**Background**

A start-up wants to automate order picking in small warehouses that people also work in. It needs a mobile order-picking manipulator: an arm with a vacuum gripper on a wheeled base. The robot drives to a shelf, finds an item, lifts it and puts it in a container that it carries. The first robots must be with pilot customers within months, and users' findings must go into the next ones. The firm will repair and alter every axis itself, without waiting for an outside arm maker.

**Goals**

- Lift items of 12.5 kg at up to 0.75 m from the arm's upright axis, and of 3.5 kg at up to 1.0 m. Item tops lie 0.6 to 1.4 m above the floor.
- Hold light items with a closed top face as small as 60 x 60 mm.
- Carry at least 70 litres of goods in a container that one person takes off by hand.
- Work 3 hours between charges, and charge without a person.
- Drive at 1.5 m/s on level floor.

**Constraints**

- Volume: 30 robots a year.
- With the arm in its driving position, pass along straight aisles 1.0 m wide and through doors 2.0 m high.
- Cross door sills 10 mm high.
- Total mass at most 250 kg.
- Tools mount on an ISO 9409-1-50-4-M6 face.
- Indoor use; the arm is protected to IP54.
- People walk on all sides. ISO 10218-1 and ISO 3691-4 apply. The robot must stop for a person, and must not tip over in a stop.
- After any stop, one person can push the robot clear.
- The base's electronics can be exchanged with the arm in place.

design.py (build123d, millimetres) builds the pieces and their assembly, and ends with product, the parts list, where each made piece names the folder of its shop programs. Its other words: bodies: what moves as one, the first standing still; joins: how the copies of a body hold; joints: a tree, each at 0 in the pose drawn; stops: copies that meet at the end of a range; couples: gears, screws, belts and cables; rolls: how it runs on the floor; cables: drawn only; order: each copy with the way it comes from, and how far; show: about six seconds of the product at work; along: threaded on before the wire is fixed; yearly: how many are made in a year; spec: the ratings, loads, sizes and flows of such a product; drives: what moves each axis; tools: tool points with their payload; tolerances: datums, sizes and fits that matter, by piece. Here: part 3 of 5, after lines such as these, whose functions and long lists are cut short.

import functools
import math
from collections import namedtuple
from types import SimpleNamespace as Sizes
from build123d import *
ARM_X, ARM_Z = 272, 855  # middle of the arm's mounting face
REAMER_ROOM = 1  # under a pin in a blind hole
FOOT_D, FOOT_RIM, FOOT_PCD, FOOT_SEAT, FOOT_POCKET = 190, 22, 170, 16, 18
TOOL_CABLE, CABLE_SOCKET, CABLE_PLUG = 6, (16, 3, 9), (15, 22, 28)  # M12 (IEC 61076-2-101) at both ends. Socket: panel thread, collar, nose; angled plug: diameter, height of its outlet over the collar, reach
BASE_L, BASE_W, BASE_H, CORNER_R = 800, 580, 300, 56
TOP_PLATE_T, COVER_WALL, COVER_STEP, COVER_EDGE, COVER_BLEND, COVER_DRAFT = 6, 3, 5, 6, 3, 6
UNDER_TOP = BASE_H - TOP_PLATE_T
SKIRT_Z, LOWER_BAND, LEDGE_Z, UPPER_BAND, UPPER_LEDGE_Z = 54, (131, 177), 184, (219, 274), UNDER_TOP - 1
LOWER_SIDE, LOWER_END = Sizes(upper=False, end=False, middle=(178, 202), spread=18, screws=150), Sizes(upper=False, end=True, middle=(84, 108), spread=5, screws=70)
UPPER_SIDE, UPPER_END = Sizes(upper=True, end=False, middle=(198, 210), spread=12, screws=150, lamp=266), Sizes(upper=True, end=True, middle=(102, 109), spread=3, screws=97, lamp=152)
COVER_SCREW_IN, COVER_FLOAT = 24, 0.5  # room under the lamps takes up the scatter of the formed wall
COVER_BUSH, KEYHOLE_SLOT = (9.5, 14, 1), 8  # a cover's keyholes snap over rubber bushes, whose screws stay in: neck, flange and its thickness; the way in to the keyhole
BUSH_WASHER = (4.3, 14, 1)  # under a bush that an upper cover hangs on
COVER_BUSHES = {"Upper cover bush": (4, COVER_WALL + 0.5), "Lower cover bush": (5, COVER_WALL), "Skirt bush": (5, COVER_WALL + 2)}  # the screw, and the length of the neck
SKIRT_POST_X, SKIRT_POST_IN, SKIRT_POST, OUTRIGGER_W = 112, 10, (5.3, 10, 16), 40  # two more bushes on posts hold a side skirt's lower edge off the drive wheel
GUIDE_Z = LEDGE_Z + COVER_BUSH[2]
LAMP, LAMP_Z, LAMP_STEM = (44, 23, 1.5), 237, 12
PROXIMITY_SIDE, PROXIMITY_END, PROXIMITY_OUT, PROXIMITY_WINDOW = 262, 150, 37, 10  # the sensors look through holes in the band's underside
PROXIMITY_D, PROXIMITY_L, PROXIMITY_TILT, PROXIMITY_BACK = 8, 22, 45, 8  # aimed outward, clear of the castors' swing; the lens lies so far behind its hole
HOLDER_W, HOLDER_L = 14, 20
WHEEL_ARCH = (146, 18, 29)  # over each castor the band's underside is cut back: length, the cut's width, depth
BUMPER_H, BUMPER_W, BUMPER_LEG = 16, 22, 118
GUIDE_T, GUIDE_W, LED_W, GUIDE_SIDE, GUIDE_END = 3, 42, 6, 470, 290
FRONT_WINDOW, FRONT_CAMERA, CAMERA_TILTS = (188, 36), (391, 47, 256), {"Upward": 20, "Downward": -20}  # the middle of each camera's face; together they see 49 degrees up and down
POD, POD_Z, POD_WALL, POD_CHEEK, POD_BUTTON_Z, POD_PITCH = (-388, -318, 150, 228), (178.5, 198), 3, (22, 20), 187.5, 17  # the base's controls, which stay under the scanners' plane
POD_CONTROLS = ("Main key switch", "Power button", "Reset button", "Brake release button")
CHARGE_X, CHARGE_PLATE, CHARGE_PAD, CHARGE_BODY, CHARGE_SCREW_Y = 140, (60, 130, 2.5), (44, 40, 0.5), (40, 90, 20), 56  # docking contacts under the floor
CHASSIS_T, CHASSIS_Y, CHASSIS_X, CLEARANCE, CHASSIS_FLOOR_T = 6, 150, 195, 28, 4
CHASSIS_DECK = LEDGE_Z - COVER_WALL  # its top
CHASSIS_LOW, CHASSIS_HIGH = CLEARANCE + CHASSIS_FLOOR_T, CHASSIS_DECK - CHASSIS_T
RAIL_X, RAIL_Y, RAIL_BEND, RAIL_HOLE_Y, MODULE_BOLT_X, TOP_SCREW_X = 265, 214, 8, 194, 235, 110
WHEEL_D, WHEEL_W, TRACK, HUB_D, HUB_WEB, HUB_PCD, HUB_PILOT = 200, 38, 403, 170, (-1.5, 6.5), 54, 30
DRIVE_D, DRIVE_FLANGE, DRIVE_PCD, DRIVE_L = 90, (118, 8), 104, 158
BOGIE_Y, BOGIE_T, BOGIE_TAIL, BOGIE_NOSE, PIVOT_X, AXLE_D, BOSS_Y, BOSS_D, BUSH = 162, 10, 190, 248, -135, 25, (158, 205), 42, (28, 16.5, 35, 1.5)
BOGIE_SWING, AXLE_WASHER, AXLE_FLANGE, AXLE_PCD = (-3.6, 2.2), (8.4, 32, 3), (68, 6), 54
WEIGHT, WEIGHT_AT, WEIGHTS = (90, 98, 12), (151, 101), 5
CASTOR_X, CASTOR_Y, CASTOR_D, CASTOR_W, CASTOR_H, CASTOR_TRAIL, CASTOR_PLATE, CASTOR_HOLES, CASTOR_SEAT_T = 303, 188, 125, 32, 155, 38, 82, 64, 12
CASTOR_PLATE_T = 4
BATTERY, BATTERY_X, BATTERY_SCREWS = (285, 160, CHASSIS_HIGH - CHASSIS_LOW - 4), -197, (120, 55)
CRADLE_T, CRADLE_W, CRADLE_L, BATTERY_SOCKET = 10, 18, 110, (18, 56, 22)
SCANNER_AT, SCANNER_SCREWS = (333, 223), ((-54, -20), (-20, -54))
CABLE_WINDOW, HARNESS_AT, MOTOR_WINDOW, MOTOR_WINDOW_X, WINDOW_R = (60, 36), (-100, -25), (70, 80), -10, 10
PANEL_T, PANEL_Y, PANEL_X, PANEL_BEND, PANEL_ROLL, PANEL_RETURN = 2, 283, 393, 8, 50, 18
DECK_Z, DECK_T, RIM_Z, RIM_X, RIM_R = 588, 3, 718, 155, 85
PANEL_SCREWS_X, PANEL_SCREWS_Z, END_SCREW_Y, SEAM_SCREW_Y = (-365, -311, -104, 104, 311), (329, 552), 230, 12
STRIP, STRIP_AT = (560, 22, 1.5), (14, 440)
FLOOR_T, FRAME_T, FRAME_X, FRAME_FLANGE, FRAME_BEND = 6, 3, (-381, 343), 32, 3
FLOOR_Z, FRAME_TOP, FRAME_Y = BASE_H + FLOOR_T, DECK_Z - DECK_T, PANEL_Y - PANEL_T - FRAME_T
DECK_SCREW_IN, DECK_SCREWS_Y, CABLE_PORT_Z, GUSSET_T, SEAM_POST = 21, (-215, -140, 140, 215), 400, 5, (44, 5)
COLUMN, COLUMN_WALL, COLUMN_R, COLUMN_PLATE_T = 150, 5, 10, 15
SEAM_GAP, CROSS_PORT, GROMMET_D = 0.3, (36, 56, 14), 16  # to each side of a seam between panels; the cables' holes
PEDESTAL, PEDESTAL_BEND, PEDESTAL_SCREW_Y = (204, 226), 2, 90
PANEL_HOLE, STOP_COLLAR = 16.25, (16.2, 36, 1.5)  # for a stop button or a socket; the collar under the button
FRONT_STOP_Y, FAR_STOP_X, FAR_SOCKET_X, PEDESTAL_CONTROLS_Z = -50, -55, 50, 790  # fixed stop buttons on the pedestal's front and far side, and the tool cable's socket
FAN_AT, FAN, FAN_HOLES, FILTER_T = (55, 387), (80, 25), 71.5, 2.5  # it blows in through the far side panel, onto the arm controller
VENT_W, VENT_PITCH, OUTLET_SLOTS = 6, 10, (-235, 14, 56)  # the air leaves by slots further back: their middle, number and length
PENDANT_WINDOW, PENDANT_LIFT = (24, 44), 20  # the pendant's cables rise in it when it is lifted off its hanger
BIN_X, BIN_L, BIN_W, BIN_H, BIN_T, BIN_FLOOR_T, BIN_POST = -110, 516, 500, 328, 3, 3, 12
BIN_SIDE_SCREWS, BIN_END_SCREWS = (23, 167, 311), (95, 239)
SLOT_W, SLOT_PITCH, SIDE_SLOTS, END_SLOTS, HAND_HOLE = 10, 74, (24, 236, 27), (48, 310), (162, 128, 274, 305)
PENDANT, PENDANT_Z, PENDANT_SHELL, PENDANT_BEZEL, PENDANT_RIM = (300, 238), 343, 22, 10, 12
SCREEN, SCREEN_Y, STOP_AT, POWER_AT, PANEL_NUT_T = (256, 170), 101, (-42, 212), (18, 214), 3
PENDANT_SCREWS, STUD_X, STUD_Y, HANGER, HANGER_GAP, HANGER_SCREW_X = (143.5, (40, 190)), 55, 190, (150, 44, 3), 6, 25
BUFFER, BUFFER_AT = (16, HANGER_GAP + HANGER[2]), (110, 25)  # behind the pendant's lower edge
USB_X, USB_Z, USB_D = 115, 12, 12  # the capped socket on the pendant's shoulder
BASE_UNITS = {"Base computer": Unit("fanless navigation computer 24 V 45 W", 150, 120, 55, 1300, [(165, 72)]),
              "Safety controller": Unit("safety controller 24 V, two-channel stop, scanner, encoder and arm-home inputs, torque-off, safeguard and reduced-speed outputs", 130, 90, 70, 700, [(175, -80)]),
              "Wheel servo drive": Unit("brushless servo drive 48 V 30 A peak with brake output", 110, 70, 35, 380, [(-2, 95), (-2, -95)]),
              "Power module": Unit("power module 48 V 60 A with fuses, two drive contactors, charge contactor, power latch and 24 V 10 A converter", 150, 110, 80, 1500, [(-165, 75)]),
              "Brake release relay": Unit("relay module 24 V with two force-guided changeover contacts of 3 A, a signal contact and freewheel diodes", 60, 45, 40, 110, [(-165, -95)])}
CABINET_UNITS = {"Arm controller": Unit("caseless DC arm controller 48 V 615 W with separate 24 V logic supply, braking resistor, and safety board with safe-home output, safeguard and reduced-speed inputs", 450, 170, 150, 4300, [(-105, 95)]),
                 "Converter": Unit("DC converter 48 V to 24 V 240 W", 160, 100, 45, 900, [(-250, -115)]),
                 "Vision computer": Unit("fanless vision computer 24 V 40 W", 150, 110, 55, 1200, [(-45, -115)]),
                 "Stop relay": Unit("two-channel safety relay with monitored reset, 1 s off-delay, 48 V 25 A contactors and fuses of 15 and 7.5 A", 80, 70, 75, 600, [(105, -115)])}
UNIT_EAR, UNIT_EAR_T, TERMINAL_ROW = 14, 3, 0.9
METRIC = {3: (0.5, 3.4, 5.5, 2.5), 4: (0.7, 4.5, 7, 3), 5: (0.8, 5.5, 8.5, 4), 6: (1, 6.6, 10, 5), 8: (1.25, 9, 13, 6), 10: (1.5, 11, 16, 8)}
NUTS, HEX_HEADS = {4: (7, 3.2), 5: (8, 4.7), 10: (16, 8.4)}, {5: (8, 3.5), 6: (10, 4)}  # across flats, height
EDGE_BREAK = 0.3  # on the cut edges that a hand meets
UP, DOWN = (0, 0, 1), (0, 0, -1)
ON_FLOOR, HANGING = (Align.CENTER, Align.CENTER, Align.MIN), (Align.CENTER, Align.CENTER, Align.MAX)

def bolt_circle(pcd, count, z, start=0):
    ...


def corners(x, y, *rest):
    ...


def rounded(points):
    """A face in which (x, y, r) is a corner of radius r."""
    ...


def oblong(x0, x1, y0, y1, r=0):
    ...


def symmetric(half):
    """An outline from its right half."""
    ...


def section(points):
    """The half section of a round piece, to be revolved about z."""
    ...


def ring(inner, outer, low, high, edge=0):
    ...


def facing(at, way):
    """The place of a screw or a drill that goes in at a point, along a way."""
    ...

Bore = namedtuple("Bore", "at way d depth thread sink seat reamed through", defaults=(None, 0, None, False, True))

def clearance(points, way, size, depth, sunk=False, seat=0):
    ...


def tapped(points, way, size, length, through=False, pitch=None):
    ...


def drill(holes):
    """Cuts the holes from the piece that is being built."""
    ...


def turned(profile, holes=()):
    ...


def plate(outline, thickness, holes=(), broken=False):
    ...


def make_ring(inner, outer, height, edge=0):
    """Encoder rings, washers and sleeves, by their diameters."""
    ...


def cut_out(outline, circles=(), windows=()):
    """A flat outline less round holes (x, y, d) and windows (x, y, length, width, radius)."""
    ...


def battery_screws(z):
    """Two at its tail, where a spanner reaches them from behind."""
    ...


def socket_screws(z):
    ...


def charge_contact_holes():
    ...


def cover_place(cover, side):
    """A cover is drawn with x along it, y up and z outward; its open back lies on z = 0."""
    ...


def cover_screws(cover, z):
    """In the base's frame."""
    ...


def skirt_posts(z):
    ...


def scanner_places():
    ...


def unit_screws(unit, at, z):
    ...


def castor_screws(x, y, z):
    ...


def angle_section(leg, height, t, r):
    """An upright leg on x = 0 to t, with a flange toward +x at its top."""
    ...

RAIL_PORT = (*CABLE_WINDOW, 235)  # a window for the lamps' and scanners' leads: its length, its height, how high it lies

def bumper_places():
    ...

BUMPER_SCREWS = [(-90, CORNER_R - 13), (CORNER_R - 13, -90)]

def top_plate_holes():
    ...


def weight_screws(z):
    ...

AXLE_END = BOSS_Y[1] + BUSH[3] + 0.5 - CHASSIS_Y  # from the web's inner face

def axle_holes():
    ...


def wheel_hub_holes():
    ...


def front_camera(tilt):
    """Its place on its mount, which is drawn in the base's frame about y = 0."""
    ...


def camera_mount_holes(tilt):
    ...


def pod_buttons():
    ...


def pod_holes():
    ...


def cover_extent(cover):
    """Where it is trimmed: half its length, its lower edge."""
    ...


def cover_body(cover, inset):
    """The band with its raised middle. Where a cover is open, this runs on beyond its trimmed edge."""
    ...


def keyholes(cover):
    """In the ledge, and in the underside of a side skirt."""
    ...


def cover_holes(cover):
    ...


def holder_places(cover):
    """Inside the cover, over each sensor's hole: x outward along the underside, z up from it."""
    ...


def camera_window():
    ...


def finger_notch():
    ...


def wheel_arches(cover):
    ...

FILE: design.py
def make_cover(cover, window=False):
    half, low = cover_extent(cover)
    with BuildPart() as shell:
        add(cover_body(cover, 0))
        add(cover_body(cover, COVER_WALL), mode=Mode.SUBTRACT)
        with Locations((0, low, 0)):
            Box(2 * half, BASE_H, BASE_H, align=(Align.CENTER, Align.MIN, Align.MIN), mode=Mode.INTERSECT)
        if window:  # for the depth cameras
            extrude(camera_window(), CORNER_R, dir=UP, mode=Mode.SUBTRACT)
        if cover is UPPER_SIDE:
            extrude(finger_notch(), CORNER_R, dir=UP, mode=Mode.SUBTRACT)
        if not cover.upper:
            extrude(wheel_arches(cover), WHEEL_ARCH[2], dir=UP, mode=Mode.SUBTRACT)
        for hole in keyholes(cover):
            with Locations(Vector(hole.at) + Vector(hole.way) * COVER_WALL / 2):
                Box(KEYHOLE_SLOT, 3 * COVER_WALL, CORNER_R, align=HANGING, mode=Mode.SUBTRACT)
        drill(keyholes(cover) + cover_holes(cover))
    return shell.part


def make_bumper():
    inner = CORNER_R - BUMPER_W
    edge = rounded([(-BUMPER_LEG, inner), (inner, inner, inner - 0.5), (inner, -BUMPER_LEG), (CORNER_R, -BUMPER_LEG), (CORNER_R, CORNER_R, CORNER_R), (-BUMPER_LEG, CORNER_R)])
    with BuildPart() as bumper:
        extrude(edge, BUMPER_H, dir=DOWN)
        chamfer(bumper.faces().sort_by(Axis.Z)[0].edges(), 1.5)
        drill(clearance([(*p, -BUMPER_H) for p in BUMPER_SCREWS], UP, 4, BUMPER_H, seat=5))
    return bumper.part


def make_lamp():
    """Its lens lies over the cover, and its stem is bonded in it."""
    with BuildPart() as lamp:
        with BuildSketch(Plane.XY.offset(COVER_FLOAT)):
            RectangleRounded(*LAMP[:2], 6)
        extrude(amount=LAMP[2])
        revolve(ring(0, 7.95, -LAMP_STEM, COVER_FLOAT), Axis.Z)
    return lamp.part


BEAM = Pos(0, 0, -COVER_WALL / 2) * Rot(0, COVER_DRAFT - PROXIMITY_TILT, 0)  # in a holder: z runs back along the beam from the middle of the cover's hole


def make_sensor_holder():
    """Its sole is bonded to the cover's underside."""
    nose, half = CORNER_R - COVER_STEP - COVER_WALL - PROXIMITY_OUT + 0.5, HOLDER_W / 2
    upper, lower = [tuple((BEAM * Pos(side * half, 0, HOLDER_L)).position)[::2] for side in (1, -1)]
    with BuildPart() as holder:
        extrude(Plane.XZ * rounded([(-8, 0), (nose - 4, 0), (nose, 4.5), (nose, 7), upper, lower, (-12, 2)]), half, both=True)
        drill([Bore(point(BEAM, (0, 0, HOLDER_L)), heading(BEAM, DOWN), PROXIMITY_D - 2, HOLDER_L, seat=(PROXIMITY_D + 0.2, HOLDER_L - PROXIMITY_BACK))])
    return holder.part


def make_proximity_sensor():
    return make_ring(0, PROXIMITY_D, PROXIMITY_L, 0.3)


def make_cover_bush(size, neck):
    """It stands on its neck. The steel sleeve in it, which bears the screw, is drawn as one with the rubber"""
    (d, flange, t), bore = COVER_BUSH, size / 2 + 0.15
    return turned([(bore, 0), (d / 2, 0), (d / 2, neck), (flange / 2, neck), (flange / 2, neck + t), (bore, neck + t)])


def light_guide_outline(cover):
    """It lies on the lower cover's ledge: x along it, y inward."""
    half = (GUIDE_END if cover.end else GUIDE_SIDE) / 2
    return cut_out(oblong(-half, half, -LED_W - GUIDE_W, -LED_W, 2), [(side * cover.screws, -COVER_SCREW_IN, 6) for side in (-1, 1)])


def make_light_guide(cover):
    return plate(light_guide_outline(cover), GUIDE_T)


def make_led_strip(cover):
    half = cover.middle[1] - COVER_EDGE
    return plate(oblong(-half, half, -LED_W, -0.5), GUIDE_T)


# ---------------------------------------------------------------- cabinet
def cabinet_outline(inset):
    """The plan inside the panels."""
    rear, front, y = FRAME_X[0] - PANEL_T + inset, PANEL_X - PANEL_T - inset, PANEL_Y - PANEL_T - inset
    return rounded([(rear, -y, 2), (front, -y, PANEL_ROLL - PANEL_T), (front, y, PANEL_ROLL - PANEL_T), (rear, y, 2)])


def cabinet_floor_outline():
    edge = rounded([(FRAME_X[0], -FRAME_Y - FRAME_T, 2), (PANEL_X - PANEL_T, -FRAME_Y - FRAME_T, PANEL_ROLL), (PANEL_X - PANEL_T, FRAME_Y + FRAME_T, PANEL_ROLL), (FRAME_X[0], FRAME_Y + FRAME_T, 2)])
    return cut_out(edge, [(x, y, 11) for x, y in corners(MODULE_BOLT_X, RAIL_HOLE_Y)], [(*HARNESS_AT, *[size + 10 for size in CABLE_WINDOW], WINDOW_R + 5), (-105, 95, 380, 120, 20), (-60, -220, 260, 50, 20)])


def cabinet_floor_holes():
    return tapped([p for unit in CABINET_UNITS.values() for at in unit.places for p in unit_screws(unit, at, FLOOR_T)], DOWN, 5, FLOOR_T, True)


def make_cabinet_floor():
    return plate(cabinet_floor_outline(), FLOOR_T, cabinet_floor_holes())


FRAME_MID = sum(PANEL_SCREWS_Z) / 2


def side_frame_outline():
    screws = [(x, z, 5.5) for x in PANEL_SCREWS_X for z in PANEL_SCREWS_Z]
    return cut_out(oblong(*FRAME_X, FLOOR_Z, FRAME_TOP), screws, [(x, FRAME_MID, length, 190, 20) for x, length in ((-235, 215), (5, 215), (228, 180))])


def make_side_frame():
    return plate(side_frame_outline(), FRAME_T)


HANGER_Z = PENDANT_Z + STUD_Y - 14  # of its screws
PENDANT_WINDOW_Z = CABLE_PORT_Z + PENDANT_LIFT / 2
CROSS_WINDOWS = [*[(side * 150, FRAME_MID - 4, 120, 170, 20) for side in (-1, 1)], (0, PENDANT_WINDOW_Z, *CROSS_PORT)]


def cross_frame_holes():
    """Its outer face lies on x = 0."""
    face = [(0, side * END_SCREW_Y, z) for side in (-1, 1) for z in PANEL_SCREWS_Z]
    hanger = [(0, side * HANGER_SCREW_X, HANGER_Z) for side in (-1, 1)]
    return clearance(face, (1, 0, 0), 5, FRAME_T) + clearance(hanger, (1, 0, 0), 4, FRAME_T) + tapped([(DECK_SCREW_IN, y, FRAME_TOP) for y in DECK_SCREWS_Y], DOWN, 3, FRAME_T, True)


def make_cross_frame():
    with BuildPart() as frame:
        extrude(Plane.XZ * Pos(0, FLOOR_Z) * angle_section(FRAME_FLANGE, FRAME_TOP - FLOOR_Z, FRAME_T, FRAME_BEND), FRAME_Y, both=True)
        with BuildSketch(Plane.YZ):
            for y, z, *size in CROSS_WINDOWS:
                with Locations((y, z)):
                    RectangleRounded(*size)
        extrude(amount=FRAME_T, mode=Mode.SUBTRACT)
        drill(cross_frame_holes())
    return frame.part


def gusset_outline():
    return rounded([(COLUMN / 2, FLOOR_Z), (FRAME_Y, FLOOR_Z), (FRAME_Y, FLOOR_Z + 40), (COLUMN / 2 + 30, FRAME_TOP), (COLUMN / 2, FRAME_TOP)])


def make_gusset():
    return plate(gusset_outline(), GUSSET_T)


def seam_post_outline():
    return oblong(-SEAM_POST[0] / 2, SEAM_POST[0] / 2, FLOOR_Z, FRAME_TOP)


def seam_post_holes():
    return tapped([(side * SEAM_SCREW_Y, z, SEAM_POST[1]) for side in (-1, 1) for z in PANEL_SCREWS_Z], DOWN, 5, SEAM_POST[1], True)


def make_seam_post():
    return plate(seam_post_outline(), SEAM_POST[1], seam_post_holes())


COLUMN_H = ARM_Z - COLUMN_PLATE_T - FLOOR_Z


def column_holes():
    return [Bore((-COLUMN / 2, 0, CABLE_PORT_Z - FLOOR_Z), (1, 0, 0), GROMMET_D, COLUMN_WALL)]


def make_column():
    with BuildPart() as column:
        with BuildSketch():
            RectangleRounded(COLUMN, COLUMN, COLUMN_R)
            RectangleRounded(COLUMN - 2 * COLUMN_WALL, COLUMN - 2 * COLUMN_WALL, COLUMN_R - COLUMN_WALL, mode=Mode.SUBTRACT)
        extrude(amount=COLUMN_H)
        drill(column_holes())
    return column.part


COLUMN_PLATE = (PEDESTAL[0] / 2 - PANEL_T, PEDESTAL[1] / 2 - PANEL_T)  # its half sizes
PEDESTAL_SCREW_Z = ARM_Z - COLUMN_PLATE_T / 2


def column_plate_outline():
    x, y = COLUMN_PLATE
    return cut_out(oblong(-x, x, -y, y, 3), [(0, 0, 70)])


def column_plate_holes():
    t = COLUMN_PLATE_T
    edges = [h for way in (-1, 1) for h in tapped([(way * COLUMN_PLATE[0], side * PEDESTAL_SCREW_Y, t / 2) for side in (-1, 1)], (-way, 0, 0), 4, 8)]
    return tapped(bolt_circle(FOOT_PCD, 4, t, 45), DOWN, 8, t, True) + [Bore(p, DOWN, 8, t, reamed=True) for p in bolt_circle(FOOT_PCD, 2, t)] + edges


def make_column_plate():
    return plate(column_plate_outline(), COLUMN_PLATE_T, column_plate_holes())


def pedestal_cover_holes():
    return [h for way in (-1, 1) for h in clearance([(way * PEDESTAL[0] / 2, -PEDESTAL_SCREW_Y, PEDESTAL_SCREW_Z - DECK_Z)], (-way, 0, 0), 4, PANEL_T)]


def pedestal_controls(far):
    """The front stop button's hole; in the far cover, which stands turned round, those of the other button and of the socket."""
    z = PEDESTAL_CONTROLS_Z - DECK_Z
    if far:
        return [Bore((-x, -PEDESTAL[1] / 2, z), (0, 1, 0), PANEL_HOLE, PANEL_T) for x in (FAR_STOP_X, FAR_SOCKET_X)]
    return [Bore((PEDESTAL[0] / 2, FRONT_STOP_Y, z), (-1, 0, 0), PANEL_HOLE, PANEL_T)]


def cut_edges(panel):
    """The edges along the narrow faces of a bent panel."""
    narrow = [face for face in panel.faces() if face.area < PANEL_T * face.outer_wire().length / 2]
    return ShapeList(edge for face in narrow for edge in face.edges() if not math.isclose(edge.length, PANEL_T))


def pedestal_cover_plan():
    (x, y), t, r = (PEDESTAL[0] / 2, PEDESTAL[1] / 2), PANEL_T, PEDESTAL_BEND
    return rounded([(x, -SEAM_GAP), (x - t, -SEAM_GAP), (x - t, t - y, r), (t - x, t - y, r), (t - x, -SEAM_GAP), (-x, -SEAM_GAP), (-x, -y, r + t), (x, -y, r + t)])


def make_pedestal_cover(far=False):
    with BuildPart() as cover:
        extrude(pedestal_cover_plan(), ARM_Z - DECK_Z, dir=UP)
        chamfer([edge for edge in cut_edges(cover) if edge.center().Z > 1], EDGE_BREAK)  # its lower edge stands on the deck
        drill(pedestal_cover_holes() + pedestal_controls(far))
    return cover.part


def side_panel_holes(side):
    face = clearance([(x, side * PANEL_Y, z) for x in PANEL_SCREWS_X for z in PANEL_SCREWS_Z], (0, -side, 0), 5, PANEL_T)
    return face + clearance([(PANEL_X, side * SEAM_SCREW_Y, z) for z in PANEL_SCREWS_Z], (-1, 0, 0), 5, PANEL_T)


PANEL_FOOT = BASE_H + 1


def rim_cut():
    """What lies above the panel's top edge, where it is low and where it sweeps up to the pocket's rim."""
    return rounded([(-BASE_L, DECK_Z), (RIM_X, DECK_Z), (RIM_X, RIM_Z, RIM_R), (RIM_X + RIM_R + 1, RIM_Z), (RIM_X + RIM_R + 1, RIM_Z + 10), (-BASE_L, RIM_Z + 10)])


def side_panel_plan():
    """Of the near panel."""
    x, y, t = PANEL_X, PANEL_Y, PANEL_T
    return rounded([(-x, PANEL_RETURN - y), (-x, -y, PANEL_BEND + t), (x, -y, PANEL_ROLL), (x, -SEAM_GAP), (x - t, -SEAM_GAP), (x - t, t - y, PANEL_ROLL - t), (t - x, t - y, PANEL_BEND), (t - x, PANEL_RETURN - y)])


def make_near_side_panel():
    with BuildPart() as panel:
        extrude(Pos(0, 0, PANEL_FOOT) * side_panel_plan(), RIM_Z - PANEL_FOOT, dir=UP)
        extrude(Plane.XZ * rim_cut(), BASE_W, both=True, mode=Mode.SUBTRACT)
        chamfer(cut_edges(panel).sort_by_distance((PANEL_T - PANEL_X, PANEL_RETURN - PANEL_Y, FRAME_MID))[1:], EDGE_BREAK)  # all but the one inside the return
        drill(side_panel_holes(-1))
    return panel.part


def fan_screws():
    return [(FAN_AT[0] + x, PANEL_Y, FAN_AT[1] + z) for x, z in corners(FAN_HOLES / 2, FAN_HOLES / 2)]


def vent_outline():
    """The slots before the fan, and those by which the air leaves."""
    middle, count, length = OUTLET_SLOTS
    with BuildSketch() as vents:
        for x in (k * VENT_PITCH for k in range(-3, 4)):
            with Locations((FAN_AT[0] + x, FAN_AT[1])):
                SlotOverall(2 * math.sqrt((FAN[0] / 2 - 3) ** 2 - x ** 2), VENT_W, rotation=90)
        with Locations((middle, FAN_AT[1])), GridLocations(VENT_PITCH, 1, count, 1):
            SlotOverall(length, VENT_W, rotation=90)
    return vents.sketch


def far_panel_holes():
    return clearance(fan_screws(), (0, -1, 0), 4, PANEL_T)


def make_far_side_panel():
    with BuildPart() as panel:
        add(make_near_side_panel())
        mirror(about=Plane.XZ, mode=Mode.REPLACE)
        extrude(Plane.XZ * vent_outline(), -BASE_W, mode=Mode.SUBTRACT)
        chamfer([edge for vent in panel.faces().sort_by(Axis.Y)[-1].inner_wires() if len(vent.edges()) > 1 for edge in vent.edges()], EDGE_BREAK)
        drill(far_panel_holes())
    return panel.part


def strip_outline():
    return oblong(-STRIP[0] / 2, STRIP[0] / 2, -STRIP[1] / 2, STRIP[1] / 2, 7)


def make_side_strip():
    return plate(strip_outline(), STRIP[2])

def end_panel_outline():
    screws = [(side * END_SCREW_Y, z, 5.5) for side in (-1, 1) for z in PANEL_SCREWS_Z] + [(side * HANGER_SCREW_X, HANGER_Z, 4.5) for side in (-1, 1)]
    return cut_out(oblong(-FRAME_Y - 2, FRAME_Y + 2, PANEL_FOOT, FRAME_TOP), screws, [(0, PENDANT_WINDOW_Z, *PENDANT_WINDOW, WINDOW_R)])


def make_end_panel():
    return plate(end_panel_outline(), PANEL_T, broken=True)


CROSS_FRAMES = [Pos(FRAME_X[0], 0, 0), Pos(ARM_X - COLUMN / 2, 0, 0) * Rot(0, 0, 180)]
BIN_POSTS = corners(BIN_L / 2 - BIN_T - BIN_POST / 2, BIN_W / 2 - BIN_T - BIN_POST / 2)


def deck_screws(z):
    return [tuple((place * Pos(DECK_SCREW_IN, y, z)).position) for place in CROSS_FRAMES for y in DECK_SCREWS_Y]


def deck_outline():
    return cut_out(cabinet_outline(0.3), [(BIN_X + x, y, 10.5) for x, y in BIN_POSTS], [(ARM_X, 0, 2 * COLUMN_PLATE[0] + 0.8, 2 * COLUMN_PLATE[1] + 0.8, 2)])


def deck_holes():
    return clearance(deck_screws(DECK_T), DOWN, 3, DECK_T, sunk=True)


def make_deck():
    return plate(deck_outline(), DECK_T, deck_holes(), broken=True)


def fan_holes():
    return tapped(corners(FAN_HOLES / 2, FAN_HOLES / 2, 0), DOWN, 4, 9)


def make_fan_filter():
    """A frame with a fine mesh, which is drawn as a skin."""
    with BuildPart() as frame:
        Box(FAN[0], FAN[0], FILTER_T, align=HANGING)
        Cylinder(FAN[0] / 2 - 2, FILTER_T - 0.5, align=HANGING, mode=Mode.SUBTRACT)
        drill(clearance(corners(FAN_HOLES / 2, FAN_HOLES / 2, 0), DOWN, 4, FILTER_T))
    return frame.part


def make_fan():
    with BuildPart() as fan:
        Box(FAN[0], FAN[0], FAN[1], align=HANGING)
        Hole(FAN[0] / 2 - 2)
        with Locations((0, 0, -3)):
            Cylinder(16, FAN[1] - 3, align=HANGING)
        with Locations((0, 0, -FAN[1] / 2)), PolarLocations(27, 7):
            Box(24, 18, 1.2, rotation=(35, 0, 0))
        drill(fan_holes())
    return fan.part


# ---------------------------------------------------------------- bin and pendant
def slots(spans):
    return [((k - 2.5) * SLOT_PITCH, (low + high) / 2, SLOT_W, high - low, SLOT_W / 2 - 0.1) for k, (low, high) in enumerate(spans)]


def bin_side_outline():
    low, short, step = SIDE_SLOTS
    wide, narrow, under, over = HAND_HOLE
    screws = [(side * BIN_POSTS[-1][0], z, 4.5) for side in (-1, 1) for z in BIN_SIDE_SCREWS]
    with BuildSketch() as wall:
        add(cut_out(oblong(-BIN_L / 2, BIN_L / 2, 0, BIN_H, 1), screws, slots([(low, short + step * k) for k in (2, 1, 0, 0, 1, 2)])))
        add(rounded(symmetric([(narrow / 2, under, 6), (wide / 2, over, 5)])), mode=Mode.SUBTRACT)
    return wall.sketch


def make_bin_side():
    return plate(bin_side_outline(), BIN_T, broken=True)


def bin_end_outline():
    screws = [(side * BIN_POSTS[-1][1], z, 4.5) for side in (-1, 1) for z in BIN_END_SCREWS]
    return cut_out(oblong(BIN_T + 0.2 - BIN_W / 2, BIN_W / 2 - BIN_T - 0.2, 0, BIN_H, 1), screws, slots([END_SLOTS] * 6))


def make_bin_end():
    return plate(bin_end_outline(), BIN_T, broken=True)


def bin_floor_outline():
    return cut_out(oblong(-BIN_L / 2 + 1, BIN_L / 2 - 1, -BIN_W / 2 + 1, BIN_W / 2 - 1, 2), [(x, y, 5.5) for x, y in BIN_POSTS])


def make_bin_floor():
    return plate(bin_floor_outline(), BIN_FLOOR_T)


def bin_post_holes():
    half = BIN_POST / 2
    walls = tapped([(0, half, z) for z in BIN_SIDE_SCREWS], (0, -1, 0), 4, BIN_POST, True) + tapped([(half, 0, z) for z in BIN_END_SCREWS], (-1, 0, 0), 4, BIN_POST, True)
    return walls + tapped([(0, 0, 0)], UP, 5, 11)


def make_bin_post():
    return plate(oblong(*[side * BIN_POST / 2 for side in (-1, 1, -1, 1)]), BIN_H, bin_post_holes())


def pendant_outline(inset=0):
    """x across it, y up; the screen looks along z."""
    x, high = PENDANT[0] / 2 - inset, PENDANT[1] - inset
    return rounded(symmetric([(x, inset, max(18 - inset, 7)), (x, high - 22 + 0.3 * inset, max(20 - inset, 7)), (78, high, 60)]))


def pendant_screws(z):
    return [(side * PENDANT_SCREWS[0], y, z) for side in (-1, 1) for y in PENDANT_SCREWS[1]]


BEZEL_SKIN, SHELL_FLOOR = 3, 4


def screen_outline(rim=0):
    return oblong(-SCREEN[0] / 2 - rim, SCREEN[0] / 2 + rim, SCREEN_Y - SCREEN[1] / 2 - rim / 2, SCREEN_Y + SCREEN[1] / 2 + rim / 2, 6)


def bezel_holes():
    return tapped(pendant_screws(0), UP, 3, 6) + [Bore((*at, PENDANT_BEZEL - BEZEL_SKIN), UP, d, BEZEL_SKIN) for at, d in ((STOP_AT, PANEL_HOLE), (POWER_AT, 12.2))]


def make_pendant_bezel():
    with BuildPart() as bezel:
        extrude(pendant_outline(), PENDANT_BEZEL, dir=UP)
        chamfer(bezel.faces().sort_by(Axis.Z)[-1].edges(), 2)
        chamfer(bezel.faces().sort_by(Axis.Z)[0].edges(), EDGE_BREAK)
        extrude(pendant_outline(PENDANT_RIM), PENDANT_BEZEL - BEZEL_SKIN, dir=UP, mode=Mode.SUBTRACT)
        extrude(screen_outline(), PENDANT_BEZEL, dir=UP, mode=Mode.SUBTRACT)
        chamfer(bezel.faces().sort_by(Axis.Z)[-1].inner_wires()[0].edges(), EDGE_BREAK)
        drill(bezel_holes())
    return bezel.part


def usb_hole():
    """Square to the shell's sloping shoulder."""
    edge = pendant_outline(1).outer_wire()
    at = max((v for v in edge.intersect(Axis((USB_X, 0, 0), (0, 1, 0)))), key=lambda v: v.Y)
    along = edge.tangent_at(Vector(at))
    return Bore((at.X, at.Y, USB_Z), (-abs(along.Y), -abs(along.X), 0), USB_D, PENDANT_RIM)


def make_usb_socket():
    return turned([(0, -14), (USB_D / 2 - 0.03, -14), (USB_D / 2 - 0.03, 0), (USB_D / 2 + 1.5, 0), (USB_D / 2 + 1.5, 4, 1), (0, 4)])


def shell_holes():
    studs = clearance([(side * STUD_X, STUD_Y, 0) for side in (-1, 1)], UP, 5, SHELL_FLOOR)
    return studs + clearance(pendant_screws(0), UP, 3, PENDANT_SHELL, seat=7) + [Bore((0, CABLE_PORT_Z - PENDANT_Z, 0), UP, GROMMET_D, SHELL_FLOOR), usb_hole()]


def make_pendant_shell():
    with BuildPart() as shell:
        extrude(pendant_outline(1), PENDANT_SHELL, dir=UP)
        chamfer(shell.faces().sort_by(Axis.Z)[0].edges(), 2)
        extrude(Pos(0, 0, SHELL_FLOOR) * pendant_outline(PENDANT_RIM), PENDANT_SHELL, dir=UP, mode=Mode.SUBTRACT)
        drill(shell_holes())
    return shell.part


def make_display():
    """The touch screen with its processor board; the glass's front lies on z = 0."""
    with BuildPart() as display:
        extrude(screen_outline(5), 6, dir=DOWN)
        with Locations((0, SCREEN_Y, -6)):
            Box(180, 110, 10, align=HANGING)
    return display.part


def make_stop_button():
    return turned([(0, -24), (7, -24), (7, -12), (8, -12), (8, 0), (10, 0), (10, 5), (7, 5), (7, 10), (15, 11), (15, 23, 3), (0, 24)])


SOCKET_TAIL = 9


def make_cable_socket():
    d, collar, nose = CABLE_SOCKET
    with BuildPart() as socket:
        with BuildSketch():
            RegularPolygon(9.5, 6, major_radius=False)
        extrude(amount=collar)
        revolve(section([(0, -SOCKET_TAIL), (d / 2, -SOCKET_TAIL, 0.5), (d / 2, 0), (6, 0), (6, collar + nose, 0.5), (0, collar + nose)]), Axis.Z)
    return socket.part


def make_cable_plug():
    """Its cable leaves along x. The coupling nut is drawn as one with it"""
    d, high, reach = CABLE_PLUG
    with BuildPart() as plug:
        revolve(section([(6, 0), (d / 2, 0, 0.5), (d / 2, 13, 0.5), (6.5, 13), (6.5, high + 6.5, 1.2), (0, high + 6.5), (0, CABLE_SOCKET[2] + 2), (6, CABLE_SOCKET[2] + 2)]), Axis.Z)
        with Locations(Pos(0, 0, high) * Rot(0, 90, 0)):
            Cone(5, TOOL_CABLE / 2 + 1, reach, align=ON_FLOOR)
    return plug.part


def make_power_button():
    return turned([(0, -18), (5, -18), (5, -10), (6, -10), (6, 0), (7, 0), (7, 1.5, 0.5), (0, 1.5)])


def make_key_switch():
    with BuildPart() as switch:
        add(make_power_button())
        with Locations((0, 0, 1.5)):
            Box(1.2, 6, 8, align=HANGING, mode=Mode.SUBTRACT)  # for the key
    return switch.part


def make_panel_nut(size):
    return make_ring(size, size + 4, PANEL_NUT_T, 0.3)


STUD_D, STUD_HEAD, STUD_SLOT = 8, (14, 3.5), (2, 1.5)


def hanger_outline():
    """Its origin lies between the two studs that drop into its slots."""
    half, slot = HANGER[0] / 2, STUD_D / 2 + 0.3
    notch = [(STUD_X + slot + 2, 12), (STUD_X + slot, 8), (STUD_X + slot, -STUD_D / 2, 1.5), (STUD_X - slot, -STUD_D / 2, 1.5), (STUD_X - slot, 8), (STUD_X - slot - 2, 12)]
    return rounded(symmetric([(half, 12 - HANGER[1], 4), (half, 12, 4), *notch]))


def hanger_holes():
    return clearance([(side * HANGER_SCREW_X, HANGER_Z - PENDANT_Z - STUD_Y, HANGER[2]) for side in (-1, 1)], DOWN, 4, HANGER[2], sunk=True)


def make_pendant_hanger():
    return plate(hanger_outline(), HANGER[2], hanger_holes())


def stud_profile():
    neck = HANGER[2] + 0.3
    return [(0, -10), (2.5, -10, 0.4), (2.5, 0), (STUD_D / 2, 0), (STUD_D / 2, neck), (STUD_HEAD[0] / 2, neck, 0.3), (STUD_HEAD[0] / 2, neck + STUD_HEAD[1]), (0, neck + STUD_HEAD[1])]


def make_stud():
    with BuildPart() as stud:
        revolve(section(stud_profile()), Axis.Z)
        with Locations((0, 0, stud_profile()[-1][1])):
            Box(2 * STUD_HEAD[0], *STUD_SLOT, align=HANGING, mode=Mode.SUBTRACT)  # for a screwdriver
    return stud.part


def make_buffer():
    d, high = BUFFER
    return turned([(0, 0), (d / 2, 0), (d / 2 - 1.3, -high), (0, -high)])


# ---------------------------------------------------------------- standard parts
def screw(head, size, length, key, top):
    with BuildPart() as piece:
        revolve(section([(0, -length), (size / 2, -length, 0.12 * size), *head, (0, top)]), Axis.Z)
        with BuildSketch(Plane.XY.offset(top)):
            RegularPolygon(key / 2, 6, major_radius=False)
        extrude(amount=-0.4 * size, mode=Mode.SUBTRACT)
    return piece.part


def make_cap_screw(size, length):  # ISO 4762
    r = METRIC[size][2] / 2
    return screw([(size / 2, 0), (r, 0), (r, size, size / 10)], size, length, METRIC[size][3], size)


def make_button_screw(size, length):  # ISO 7380
    r, top = 0.95 * size, 0.55 * size
    return screw([(size / 2, 0), (r, 0), (r, 0.15 * top), (0.78 * r, 0.65 * top), (0.42 * r, top)], size, length, 0.62 * size, top)


def make_countersunk_screw(size, length):  # ISO 10642
    return screw([(size / 2, -0.62 * size), (1.12 * size, 0)], size, length, 0.62 * size, 0)


def make_hex_screw(size, length):  # ISO 4017
    with BuildPart() as piece:
        with BuildSketch():
            RegularPolygon(HEX_HEADS[size][0] / 2, 6, major_radius=False)
        extrude(amount=HEX_HEADS[size][1])
        revolve(section([(0, 0), (size / 2, 0), (size / 2, -length, 0.1 * size), (0, -length)]), Axis.Z)
    return piece.part


def make_grommet(wall, leads=((0, GROMMET_D - 4),)):
    """With holes of its cables' own size it is a strain relief."""
    r = GROMMET_D / 2
    body = [(0, -2), (r + 2.5, -2, 1), (r + 2.5, 0), (r, 0), (r, wall), (r + 0.7, wall), (r + 0.7, wall + 0.5), (r - 0.6, wall + 2), (0, wall + 2)]
    return turned(body, [Bore((x, 0, -2), UP, d, wall + 4) for x, d in leads])


def make_window_grommet(window, wall):
    with BuildPart() as grommet:
        for grow, low, high in ((3, -2, 0), (0, 0, wall), (0.8, wall, wall + 1.5)):  # flange, neck, barb
            with BuildSketch(Plane.XY.offset(low)):
                RectangleRounded(*[size + 2 * grow for size in window], WINDOW_R + grow)
                RectangleRounded(*[size - 4 for size in window], WINDOW_R - 2, mode=Mode.SUBTRACT)
            extrude(amount=high - low)
    return grommet.part


STANDOFF_TAP = 7


def make_standoff(length, tail):
    with BuildPart() as standoff:
        with BuildSketch():
            RegularPolygon(2.75, 6, major_radius=False)
        extrude(amount=length)
        Cylinder(1.5, tail, align=HANGING)
        with Locations((0, 0, length)):
            Hole(1.5, STANDOFF_TAP)
    return standoff.part


def make_nut(size):  # ISO 4032
    with BuildPart() as nut:
        with BuildSketch():
            RegularPolygon(NUTS[size][0] / 2, 6, major_radius=False)
            Circle(size / 2, mode=Mode.SUBTRACT)
        extrude(amount=NUTS[size][1])
    return nut.part


def make_dowel(d, length):  # ISO 2338
    return turned([(0, 0), (d / 2, 0, d / 10), (d / 2, length, d / 10), (0, length)])


# ---------------------------------------------------------------- putting it together
HERE, FLIP, HALF_TURN = Location(), Rot(180, 0, 0), Rot(0, 0, 180)
SIDES = {"left": 1, "right": -1}
COPIES, JOINS, JOINTS, STOPS, COUPLES, DRIVES, WHEELS = {}, [], [], [], [], [], []
SCREW_STANDARDS = {"Cap": "ISO4762", "Button": "ISO7380", "Countersunk": "ISO10642", "Hex": "ISO4017"}  # all are bought with a locking patch, which their pieces' names say


def point(place, at=(0, 0, 0)):
    return [round(v, 3) for v in (place * Pos(at)).position]


def heading(place, way=UP):
    return [round(v, 5) for v in (place * Pos(way)).position - place.position]


def join(kind, first, *others):
    JOINS.extend([first, other, kind] for other in others)


def hinge(name, on, moves, place, **more):
    JOINTS.append({"name": name, "type": "hinge", "on": on, "moves": moves, "at": point(place), "axis": heading(place), **more})


class Group:
    """What is built together on one bench. It notes each copy's place and body, and the step that brings it there."""

    def __init__(self, name, frame=HERE, body="base"):
        self.name, self.frame, self.body, self.steps = name, frame, body, []

    def step(self, names, place, way, travel):
        move = {"from": heading(self.frame * place, way), "travel": travel} if self.steps else {}
        self.steps.append({"put": names, **move})

    def copy(self, piece, place=HERE, body=None):
        COPIES.setdefault(piece, []).append((body or self.body, self.frame * place))
        return f"{piece}-{len(COPIES[piece])}"

    def put(self, piece, place=HERE, way=UP, travel=120, body=None):
        """One copy; the way that it comes from is in its own coordinates."""
        return self.put_all(piece, [place], way, travel, body)[0]

    def put_all(self, piece, places, way=UP, travel=120, body=None):
        names = [self.copy(piece, place, body) for place in places]
        ways = [heading(place, way) for place in places]
        for k in (k for k, w in enumerate(ways) if ways.index(w) == k):
            self.step([name for name, w in zip(names, ways) if w == ways[k]], places[k], way, travel)
        return names

    def put_unit(self, parts, place=HERE, way=UP, travel=120):
        """The parts of one bought unit, each as (piece, body) or (piece, body, its place in the unit)."""
        names = [self.copy(piece, place * (at[0] if at else HERE), body) for piece, body, *at in parts]
        self.step(names, place, way, travel)
        return names

    def add(self, group, way=UP, travel=200):
        self.steps.append({"group": group.name, "steps": group.steps})
        self.steps.append({"put": ["@" + group.name], **({"from": heading(group.frame, way), "travel": travel} if len(self.steps) > 1 else {})})

    def screw(self, kind, size, length, points, way, place=HERE, room=10, body=None):
        return self.put_all(f"{kind} screw M{size}x{length}, nylon patch lock", [place * facing(p, way) for p in points], travel=length + room, body=body)

    def press_pins(self, piece, holes, place=HERE):
        """A dowel in each of these blind holes, as deep as it is reamed."""
        return self.put_all(piece, [place * facing(h.at, h.way) * Pos(0, 0, REAMER_ROOM - h.depth) for h in holes], travel=15)

    def screw_in(self, kind, size, length, holes, place=HERE, body=None):
        """A screw in each of these holes that has its clearance, down on the counterbore or the countersink."""
        holes = [h for h in holes if h.d == METRIC[size][1] and not h.thread]
        seats = [Vector(h.at) + Vector(h.way) * (h.seat[1] if h.seat else max(h.sink - 2.24 * size, 0) / 2) for h in holes]
        return self.put_all(f"{kind} screw M{size}x{length}, nylon patch lock", [place * facing(p, h.way) for p, h in zip(seats, holes)], travel=length + 10, body=body)


def copies(piece, shape):
    return [place * shape for _, place in COPIES[piece]]


def beside(side, y, t):
    """An upright plate along the robot, with its inner face y from the middle."""
    return Pos(0, side * y + t * (side > 0), 0) * Rot(90, 0, 0)


def across(x):
    return Plane.YZ.offset(x).location


def outward(side, x, y, z):
    return Plane((x, side * y, z), x_dir=(1, 0, 0), z_dir=(0, side, 0)).location


# ---------------------------------------------------------------- the base
def weld_nuts(g, plate, size, points, toward):
    join("weld", plate, *g.put_all(f"Nut M{size}", [facing(p, toward) for p in points], travel=40))


def window_grommet(g, window, wall, place):
    g.put(f"Window grommet {window[0]}x{window[1]}x{wall}", place, DOWN, 15)


def welded_chassis():
    g = Group("chassis")
    floor = g.put("Chassis floor", Pos(0, 0, CLEARANCE))
    webs = g.put_all("Chassis web", [beside(side, CHASSIS_Y, CHASSIS_T) for side in (1, -1)], (0, 1, 0))
    bulkhead = g.put("Chassis bulkhead", across(CHASSIS_X - CHASSIS_FLOOR_T))
    cradle = g.put("Battery cradle", Pos(0, 0, CHASSIS_LOW))
    deck = g.put("Chassis deck", Pos(0, 0, CHASSIS_HIGH))
    blocks = g.put_all("Castor block", [Pos(CASTOR_X, side * CASTOR_Y, CASTOR_H) for side in (1, -1)], DOWN)
    rails = g.put_all("Chassis rail", [HERE, HALF_TURN])
    for rail, side in zip(rails, (1, -1)):
        weld_nuts(g, rail, 10, [(way * MODULE_BOLT_X, side * RAIL_HOLE_Y, UNDER_TOP - CHASSIS_T) for way in (-1, 1)], UP)
    ends = g.put_all("Chassis end", [turn * across(RAIL_X - CHASSIS_FLOOR_T) for turn in (HERE, HALF_TURN)])
    join("weld", floor, *webs, bulkhead, cradle)  # MIG fillets, stitched
    join("weld", deck, *webs, *rails, *ends, *blocks)
    for web, rail in zip(webs, rails):
        join("weld", web, bulkhead)
        join("weld", rail, *ends)
    return g


def castor(g, name, place):
    axle = Pos(-CASTOR_TRAIL, 0, CASTOR_D / 2 - CASTOR_H) * Rot(-90, 0, 0)
    fork, wheel = f"{name} fork", f"{name} wheel"
    *_, tyre = g.put_unit([("Castor plate", g.body), ("Castor fork", fork), ("Castor wheel", wheel, axle), ("Castor tyre", wheel, axle)], place, DOWN)
    g.screw("Cap", 8, 12, castor_screws(0, 0, -CASTOR_PLATE_T), UP, place, CASTOR_H)
    hinge(f"{name} swivel", g.body, fork, place)
    hinge(wheel, fork, wheel, place * axle)
    WHEELS.append([wheel, tyre])


def bogie(name, side):
    """A drive wheel and a castor on one rocker, so that the wheel keeps its load on an uneven floor. The rockers lie at the end away from
    the arm, so that the centre of mass stays between their pivots and the fixed castors wherever the arm reaches."""
    g, wheel = Group(f"{name} bogie", body=f"{name} bogie"), f"{name} wheel"
    arm = g.put("Bogie arm", beside(side, BOGIE_Y, BOGIE_T))
    boss = g.put("Bogie boss", outward(side, PIVOT_X, BOSS_Y[0], WHEEL_D / 2))
    swivel = Pos(-CASTOR_X, side * CASTOR_Y, CASTOR_H)
    seat = g.put("Castor seat", swivel)
    join("weld", arm, boss, seat)
    join("press", boss, *g.put_all("Bogie bush", [outward(side, PIVOT_X, BOSS_Y[0], WHEEL_D / 2), outward(side, PIVOT_X, BOSS_Y[1], WHEEL_D / 2) * FLIP], DOWN))
    stack = outward(side, WEIGHT_AT[0], BOGIE_Y + BOGIE_T, WEIGHT_AT[1])
    for k in range(WEIGHTS):
        g.put("Traction weight", stack * Pos(0, 0, k * WEIGHT[2]))
    g.screw("Cap", 8, 70, [(x - WEIGHT_AT[0], 0, z) for x, _, z in weight_screws(WEIGHTS * WEIGHT[2])], DOWN, stack)
    castor(g, f"rear {name} castor", swivel)
    drive = outward(side, 0, BOGIE_Y + BOGIE_T, WHEEL_D / 2)
    motor = g.put_unit([("Wheel gear motor", g.body), ("Wheel gear motor output", wheel)], drive, travel=200)
    g.screw("Cap", 6, 16, bolt_circle(DRIVE_PCD, 6, DRIVE_FLANGE[1]), DOWN, drive)
    w = Group(wheel, outward(side, 0, TRACK / 2, WHEEL_D / 2), wheel)
    hub, tyre = w.put("Wheel hub"), w.put("Drive tyre")
    join("glue", hub, tyre)  # the tread is bonded to its hub
    g.add(w)
    g.screw_in("Cap", 6, 16, wheel_hub_holes(), w.frame, wheel)
    pivot = outward(1, PIVOT_X, side * BOGIE_Y, WHEEL_D / 2)
    hinge(g.body, "base", g.body, pivot, range=list(BOGIE_SWING), holds_by="load")
    STOPS.extend({"joint": g.body, "at": at, "between": [meets, "Chassis deck-1"]} for at, meets in zip(BOGIE_SWING, (arm, seat)))
    hinge(wheel, g.body, wheel, outward(1, 0, side * TRACK / 2, WHEEL_D / 2))
    DRIVES.append({"joint": wheel, "by": motor, "rated": 20, "peak": 55, "speed": 1146, "brake": True})
    WHEELS.append([wheel, tyre])
    return g


def mount_units(g, units, z):
    for name, unit in units.items():
        g.put_all(name, [Pos(*at, z) for at in unit.places], travel=300)
        g.screw("Cap", 5, 8, [p for at in unit.places for p in unit_screws(unit, at, z + UNIT_EAR_T)], DOWN)


def dressed_cover(name, cover, side):
    """A cover with its lamps or sensors, whose leads unplug. It is pushed on and pulled off by hand, with the cabinet in place."""
    g = Group(f"{name} {side}", cover_place(cover, side))
    shell = g.put(name)
    if cover.upper:
        join("glue", shell, *g.put_all("Signal lamp", [Pos(way * cover.lamp, LAMP_Z, CORNER_R - COVER_STEP) for way in (-1, 1)], travel=30))
    for place in [] if cover.upper else holder_places(cover):
        join("glue", g.put("Sensor holder", place, (-1, 0, 0), 60), shell, g.put("Proximity sensor", place * BEAM * Pos(0, 0, PROXIMITY_BACK), travel=15))
    for hole in keyholes(cover):
        at = Vector(point(g.frame, hole.at))
        join("snap", shell, *[f"{piece}-{k}" for piece in COVER_BUSHES for k, (_, place) in enumerate(COPIES[piece], 1) if (place.position - at).length < COVER_BUSH[0]])
    return g


def status_light(cover, side):
    where = "End" if cover.end else "Side"
    g = Group(f"{where} light {side}", cover_place(cover, side) * Pos(0, GUIDE_Z, 0) * Rot(-90, 0, 0))
    join("glue", g.put(f"{where} light guide"), g.put(f"{where} light strip", way=(0, 1, 0)))  # self-adhesive, on the guide's edge
    return g


def control_pod():
    g = Group("control pod")
    g.put("Control pod")
    for name, at in zip(POD_CONTROLS, pod_buttons()):
        place = facing(at, (1, 0, 0))
        g.put(name, place, travel=40)
        g.put("Panel nut M12", place * Pos(0, 0, -POD_WALL - PANEL_NUT_T), DOWN, 20)
    return g


def base_top():
    g = Group("base top")
    g.put("Top plate", Pos(0, 0, UNDER_TOP))
    window_grommet(g, CABLE_WINDOW, TOP_PLATE_T, Pos(*HARNESS_AT, BASE_H) * FLIP)
    low = UPPER_LEDGE_Z - COVER_BUSHES["Upper cover bush"][1]
    hung = cover_screws(UPPER_SIDE, low) + cover_screws(UPPER_END, low)
    seats = [(x, y, z - BUSH_WASHER[2]) for x, y, z in hung]
    g.put_all("Upper cover bush", [Pos(p) for p in hung], DOWN, 30)
    g.put_all("Bush washer", [Pos(p) for p in seats], DOWN, 30)
    g.screw("Button", 4, 10, seats, UP)
    for (name, tilt), side in zip(CAMERA_TILTS.items(), SIDES.values()):
        c = Group(f"{name} camera", Pos(0, side * FRONT_CAMERA[1], 0))
        c.put(f"{name} camera mount")
        c.put("Depth camera", front_camera(tilt), DOWN)
        c.screw_in("Cap", 3, 8, camera_mount_holes(tilt))
        g.add(c, DOWN)
        g.screw_in("Cap", 4, 10, camera_mount_holes(tilt), c.frame)
    for place in bumper_places():
        g.put("Corner bumper", place, DOWN)
        g.screw("Cap", 4, 16, [(*p, 5 - BUMPER_H) for p in BUMPER_SCREWS], UP, place)
    return g


def mobile_base(g):
    g.add(welded_chassis())
    window_grommet(g, MOTOR_WINDOW, CHASSIS_T, Pos(MOTOR_WINDOW_X, 0, CHASSIS_DECK) * FLIP)
    for turn in (HERE, HALF_TURN):
        window_grommet(g, CABLE_WINDOW, CHASSIS_T, turn * outward(1, 0, CHASSIS_Y, RAIL_PORT[2]))
        window_grommet(g, CABLE_WINDOW, CHASSIS_FLOOR_T, turn * across(RAIL_X - CHASSIS_FLOOR_T) * Pos(0, RAIL_PORT[2]))
    g.put("Battery socket", Pos(0, 0, CHASSIS_LOW + CRADLE_T), (-1, 0, 0), 320)
    g.screw("Button", 4, 20, socket_screws(CLEARANCE), UP)
    g.put("Charging contacts", Pos(CHARGE_X, 0, CLEARANCE), DOWN, 40)
    g.screw_in("Countersunk", 4, 10, charge_contact_holes(), Pos(CHARGE_X, 0, CLEARANCE))
    axles = [outward(side, PIVOT_X, CHASSIS_Y, WHEEL_D / 2) for side in SIDES.values()]
    for place in axles:
        g.put("Bogie axle", place, DOWN, 80)
        g.screw_in("Cap", 6, 12, axle_holes(), place)
    for (name, side), axle in zip(SIDES.items(), axles):
        g.add(bogie(name, side), (0, side, 0), 260)
        end = axle * Pos(0, 0, AXLE_END)
        g.put("Axle washer", end, travel=40)
        g.screw("Cap", 8, 16, [(0, 0, AXLE_WASHER[2])], DOWN, end)
        castor(g, f"front {name} castor", Pos(CASTOR_X, side * CASTOR_Y, CASTOR_H))
    g.put("Battery", Pos(BATTERY_X, 0, CHASSIS_LOW), (-1, 0, 0), 320)
    g.screw("Hex", 6, 12, battery_screws(CLEARANCE), UP)
    mount_units(g, BASE_UNITS, CHASSIS_DECK)
    for place in scanner_places():
        g.put("Safety scanner", place)
        g.screw("Cap", 5, 8, [(*p, 3) for p in SCANNER_SCREWS], DOWN, place)
    post = CHASSIS_LOW + SKIRT_POST[2]
    g.put_all("Skirt post", [Pos(p) for p in skirt_posts(CHASSIS_LOW)], travel=20)
    g.put_all("Skirt bush", [Pos(p) for p in skirt_posts(post)], travel=20)
    g.screw("Hex", 5, 25, skirt_posts(post + COVER_BUSHES["Skirt bush"][1] + COVER_BUSH[2]), DOWN)
    for cover in (LOWER_SIDE, LOWER_END):
        g.put_all("Lower cover bush", [Pos(p) for p in cover_screws(cover, CHASSIS_DECK)], travel=30)
        for side in (1, -1):
            g.add(status_light(cover, side))
        g.screw("Button", 5, 12, cover_screws(cover, GUIDE_Z + GUIDE_T), DOWN)
    g.add(control_pod())
    g.screw_in("Cap", 5, 8, pod_holes())
    g.add(base_top())
    g.screw_in("Countersunk", 6, 12, top_plate_holes(), Pos(0, 0, UNDER_TOP))
    for names, cover in ((["Lower side cover"] * 2, LOWER_SIDE), (["Lower end cover"] * 2, LOWER_END), (["Upper side cover"] * 2, UPPER_SIDE), (["Upper front cover", "Upper rear cover"], UPPER_END)):
        for name, side in zip(names, (1, -1)):
            g.add(dressed_cover(name, cover, side))


# ---------------------------------------------------------------- the cabinet
PENDANT_FRAME = Plane((FRAME_X[0] - PANEL_T - HANGER_GAP - HANGER[2], 0, PENDANT_Z), x_dir=(0, -1, 0), z_dir=(-1, 0, 0)).location


def welded_frame():
    g = Group("cabinet frame")
    floor = g.put("Cabinet floor", Pos(0, 0, BASE_H))
    column = g.put("Column", Pos(ARM_X, 0, FLOOR_Z))
    join("weld", column, g.put("Column plate", Pos(ARM_X, 0, ARM_Z - COLUMN_PLATE_T)))  # MIG fillets
    rear = Group("rear cross frame")
    crosses = [rear.put("Cross frame", CROSS_FRAMES[0]), g.put("Cross frame", CROSS_FRAMES[1], (1, 0, 0))]
    for size in (4, 5):
        weld_nuts(rear, crosses[0], size, [(FRAME_X[0] + FRAME_T, *h.at[1:]) for h in cross_frame_holes() if h.d == METRIC[size][1]], (-1, 0, 0))
    g.add(rear, (-1, 0, 0))
    gussets = g.put_all("Gusset", [across(FRAME_X[1] - GUSSET_T), HALF_TURN * across(-FRAME_X[1])], (1, 0, 0))
    sides = []
    for name, side in SIDES.items():
        frame = Group(f"{name} side frame")
        sides.append(frame.put("Side frame", beside(side, FRAME_Y, FRAME_T)))
        weld_nuts(frame, sides[-1], 5, [(x, side * FRAME_Y, z) for x in PANEL_SCREWS_X for z in PANEL_SCREWS_Z], (0, side, 0))
        g.add(frame, (0, side, 0))
    join("weld", floor, column, *crosses, *gussets, *sides, g.put("Seam post", across(PANEL_X - PANEL_T - SEAM_POST[1])))
    join("weld", column, crosses[1], *gussets)
    for side, gusset in zip(sides, gussets):
        join("weld", side, *crosses, gusset)
    return g


def stop_button(g, place, wall):
    g.put("Stop collar", place, travel=20)
    g.put("Stop button", place * Pos(0, 0, STOP_COLLAR[2]), travel=60)
    g.put("Panel nut M16", place * Pos(0, 0, -wall - PANEL_NUT_T), DOWN, 60)


def cable_socket(g, place, wall):
    g.put("Tool cable socket", place, travel=15)
    g.put("Panel nut M16", place * Pos(0, 0, -wall - PANEL_NUT_T), DOWN, 40)


PEDESTAL_FRAMES = [Pos(ARM_X, 0, DECK_Z) * turn for turn in (HERE, HALF_TURN)]
FIXED_STOPS = [frame * facing(*pedestal_controls(far)[0][:2]) for far, frame in enumerate(PEDESTAL_FRAMES)]
PEDESTAL_SOCKET = Plane((ARM_X + FAR_SOCKET_X, PEDESTAL[1] / 2, PEDESTAL_CONTROLS_Z), x_dir=DOWN, z_dir=(0, 1, 0)).location


def pendant():
    g, face = Group("pendant", PENDANT_FRAME), PENDANT_SHELL + PENDANT_BEZEL
    shell = g.put("Pendant shell")
    join("snap", shell, g.put("Pendant strain relief", Pos(0, CABLE_PORT_Z - PENDANT_Z, 0), DOWN, 20))
    join("glue", shell, g.put("Pendant socket", facing(*usb_hole()[:2]), travel=30))
    studs = g.put_all("Pendant stud", [Pos(side * STUD_X, STUD_Y, 0) * FLIP for side in (-1, 1)], travel=30)
    g.put_all("Nut M5", [Pos(side * STUD_X, STUD_Y, SHELL_FLOOR) for side in (-1, 1)], travel=40)
    front = Group("pendant front", PENDANT_FRAME)
    bezel = front.put("Pendant bezel", Pos(0, 0, PENDANT_SHELL))
    join("glue", bezel, front.put("Touch screen", Pos(0, 0, face - BEZEL_SKIN), DOWN))
    stop_button(front, Pos(*STOP_AT, face), BEZEL_SKIN)
    front.put("Power button", Pos(*POWER_AT, face), travel=60)
    front.put("Panel nut M12", Pos(*POWER_AT, face - BEZEL_SKIN - PANEL_NUT_T), DOWN, 60)
    g.add(front)
    g.screw_in("Cap", 3, 20, shell_holes())
    join("rests", "Pendant hanger-1", *studs)
    return g


def storage_bin():
    g = Group("bin", Pos(BIN_X, 0, DECK_Z + BIN_FLOOR_T))
    join("rests", g.put("Bin floor", Pos(0, 0, -BIN_FLOOR_T)), "Deck-1")
    g.put_all("Bin post", [Pos(p) for p in BIN_POSTS])
    g.screw("Button", 5, 12, [(*p, -BIN_FLOOR_T) for p in BIN_POSTS], UP)
    for turn in (HERE, HALF_TURN):
        for name, place, reach, heights in (("Bin side", beside(-1, BIN_W / 2 - BIN_T, BIN_T), BIN_POSTS[-1][0], BIN_SIDE_SCREWS), ("Bin end", across(BIN_L / 2 - BIN_T), BIN_POSTS[-1][1], BIN_END_SCREWS)):
            g.put(name, turn * place)
            g.screw("Button", 4, 10, [(side * reach, z, BIN_T) for side in (-1, 1) for z in heights], DOWN, turn * place)
    return g

def cabinet(g):
    g.add(welded_frame())
    g.put(f"Grommet {GROMMET_D}x{COLUMN_WALL}", across(ARM_X - COLUMN / 2) * Pos(0, CABLE_PORT_Z), DOWN, 20)
    g.screw("Cap", 10, 30, corners(MODULE_BOLT_X, RAIL_HOLE_Y, FLOOR_Z), DOWN)
    mount_units(g, CABINET_UNITS, FLOOR_Z)
    g.put("Deck", Pos(0, 0, FRAME_TOP), travel=320)
    g.screw_in("Countersunk", 3, 6, deck_holes(), Pos(0, 0, FRAME_TOP))
    for name, place, button in zip(("Pedestal cover", "Far pedestal cover"), PEDESTAL_FRAMES, FIXED_STOPS):
        cover = Group(name.lower())
        cover.put(name, place)
        stop_button(cover, button, PANEL_T)
        if name.startswith("Far"):
            cable_socket(cover, PEDESTAL_SOCKET, PANEL_T)
        g.add(cover, heading(place, (0, -1, 0)), 130)
        g.screw_in("Button", 4, 8, pedestal_cover_holes(), place)
    end = across(FRAME_X[0] - PANEL_T)
    join("glue", g.put("End panel", end, DOWN), *g.put_all("Pendant buffer", [end * Pos(side * BUFFER_AT[0], PENDANT_Z + BUFFER_AT[1]) for side in (-1, 1)], DOWN, 20))  # self-adhesive
    g.screw("Button", 5, 10, [(side * END_SCREW_Y, z, 0) for side in (-1, 1) for z in PANEL_SCREWS_Z], UP, end)
    window_grommet(g, PENDANT_WINDOW, PANEL_T, end * Pos(0, PENDANT_WINDOW_Z, 0))
    hanger = PENDANT_FRAME * Pos(0, STUD_Y, -HANGER[2])
    g.put_all("Hanger spacer", [hanger * Pos(*h.at[:2], -HANGER_GAP) for h in hanger_holes()], travel=30)
    g.put("Pendant hanger", hanger, travel=30)
    g.screw_in("Countersunk", 4, 20, hanger_holes(), hanger)
    near, far = g.put("Near side panel", way=(0, -1, 0), travel=320), Group("far side")
    panel, inlet = far.put("Far side panel"), outward(1, FAN_AT[0], PANEL_Y - PANEL_T, FAN_AT[1])
    far.put("Fan filter", inlet, DOWN)
    far.put("Fan", inlet * Pos(0, 0, -FILTER_T), DOWN)
    far.screw_in("Button", 4, 10, far_panel_holes())
    g.add(far, (0, 1, 0), 320)
    for panel, side in ((near, -1), (panel, 1)):
        g.screw_in("Button", 5, 10, side_panel_holes(side))
        join("glue", panel, g.put("Side strip", outward(side, STRIP_AT[0], PANEL_Y, STRIP_AT[1])))  # by foam tape, whose thickness is left out


# ---------------------------------------------------------------- the arm
def joint_frame(link, at, lid, port):
    return link * Plane(at, x_dir=port, z_dir=lid).location


FOOT = Pos(ARM_X, 0, ARM_Z)
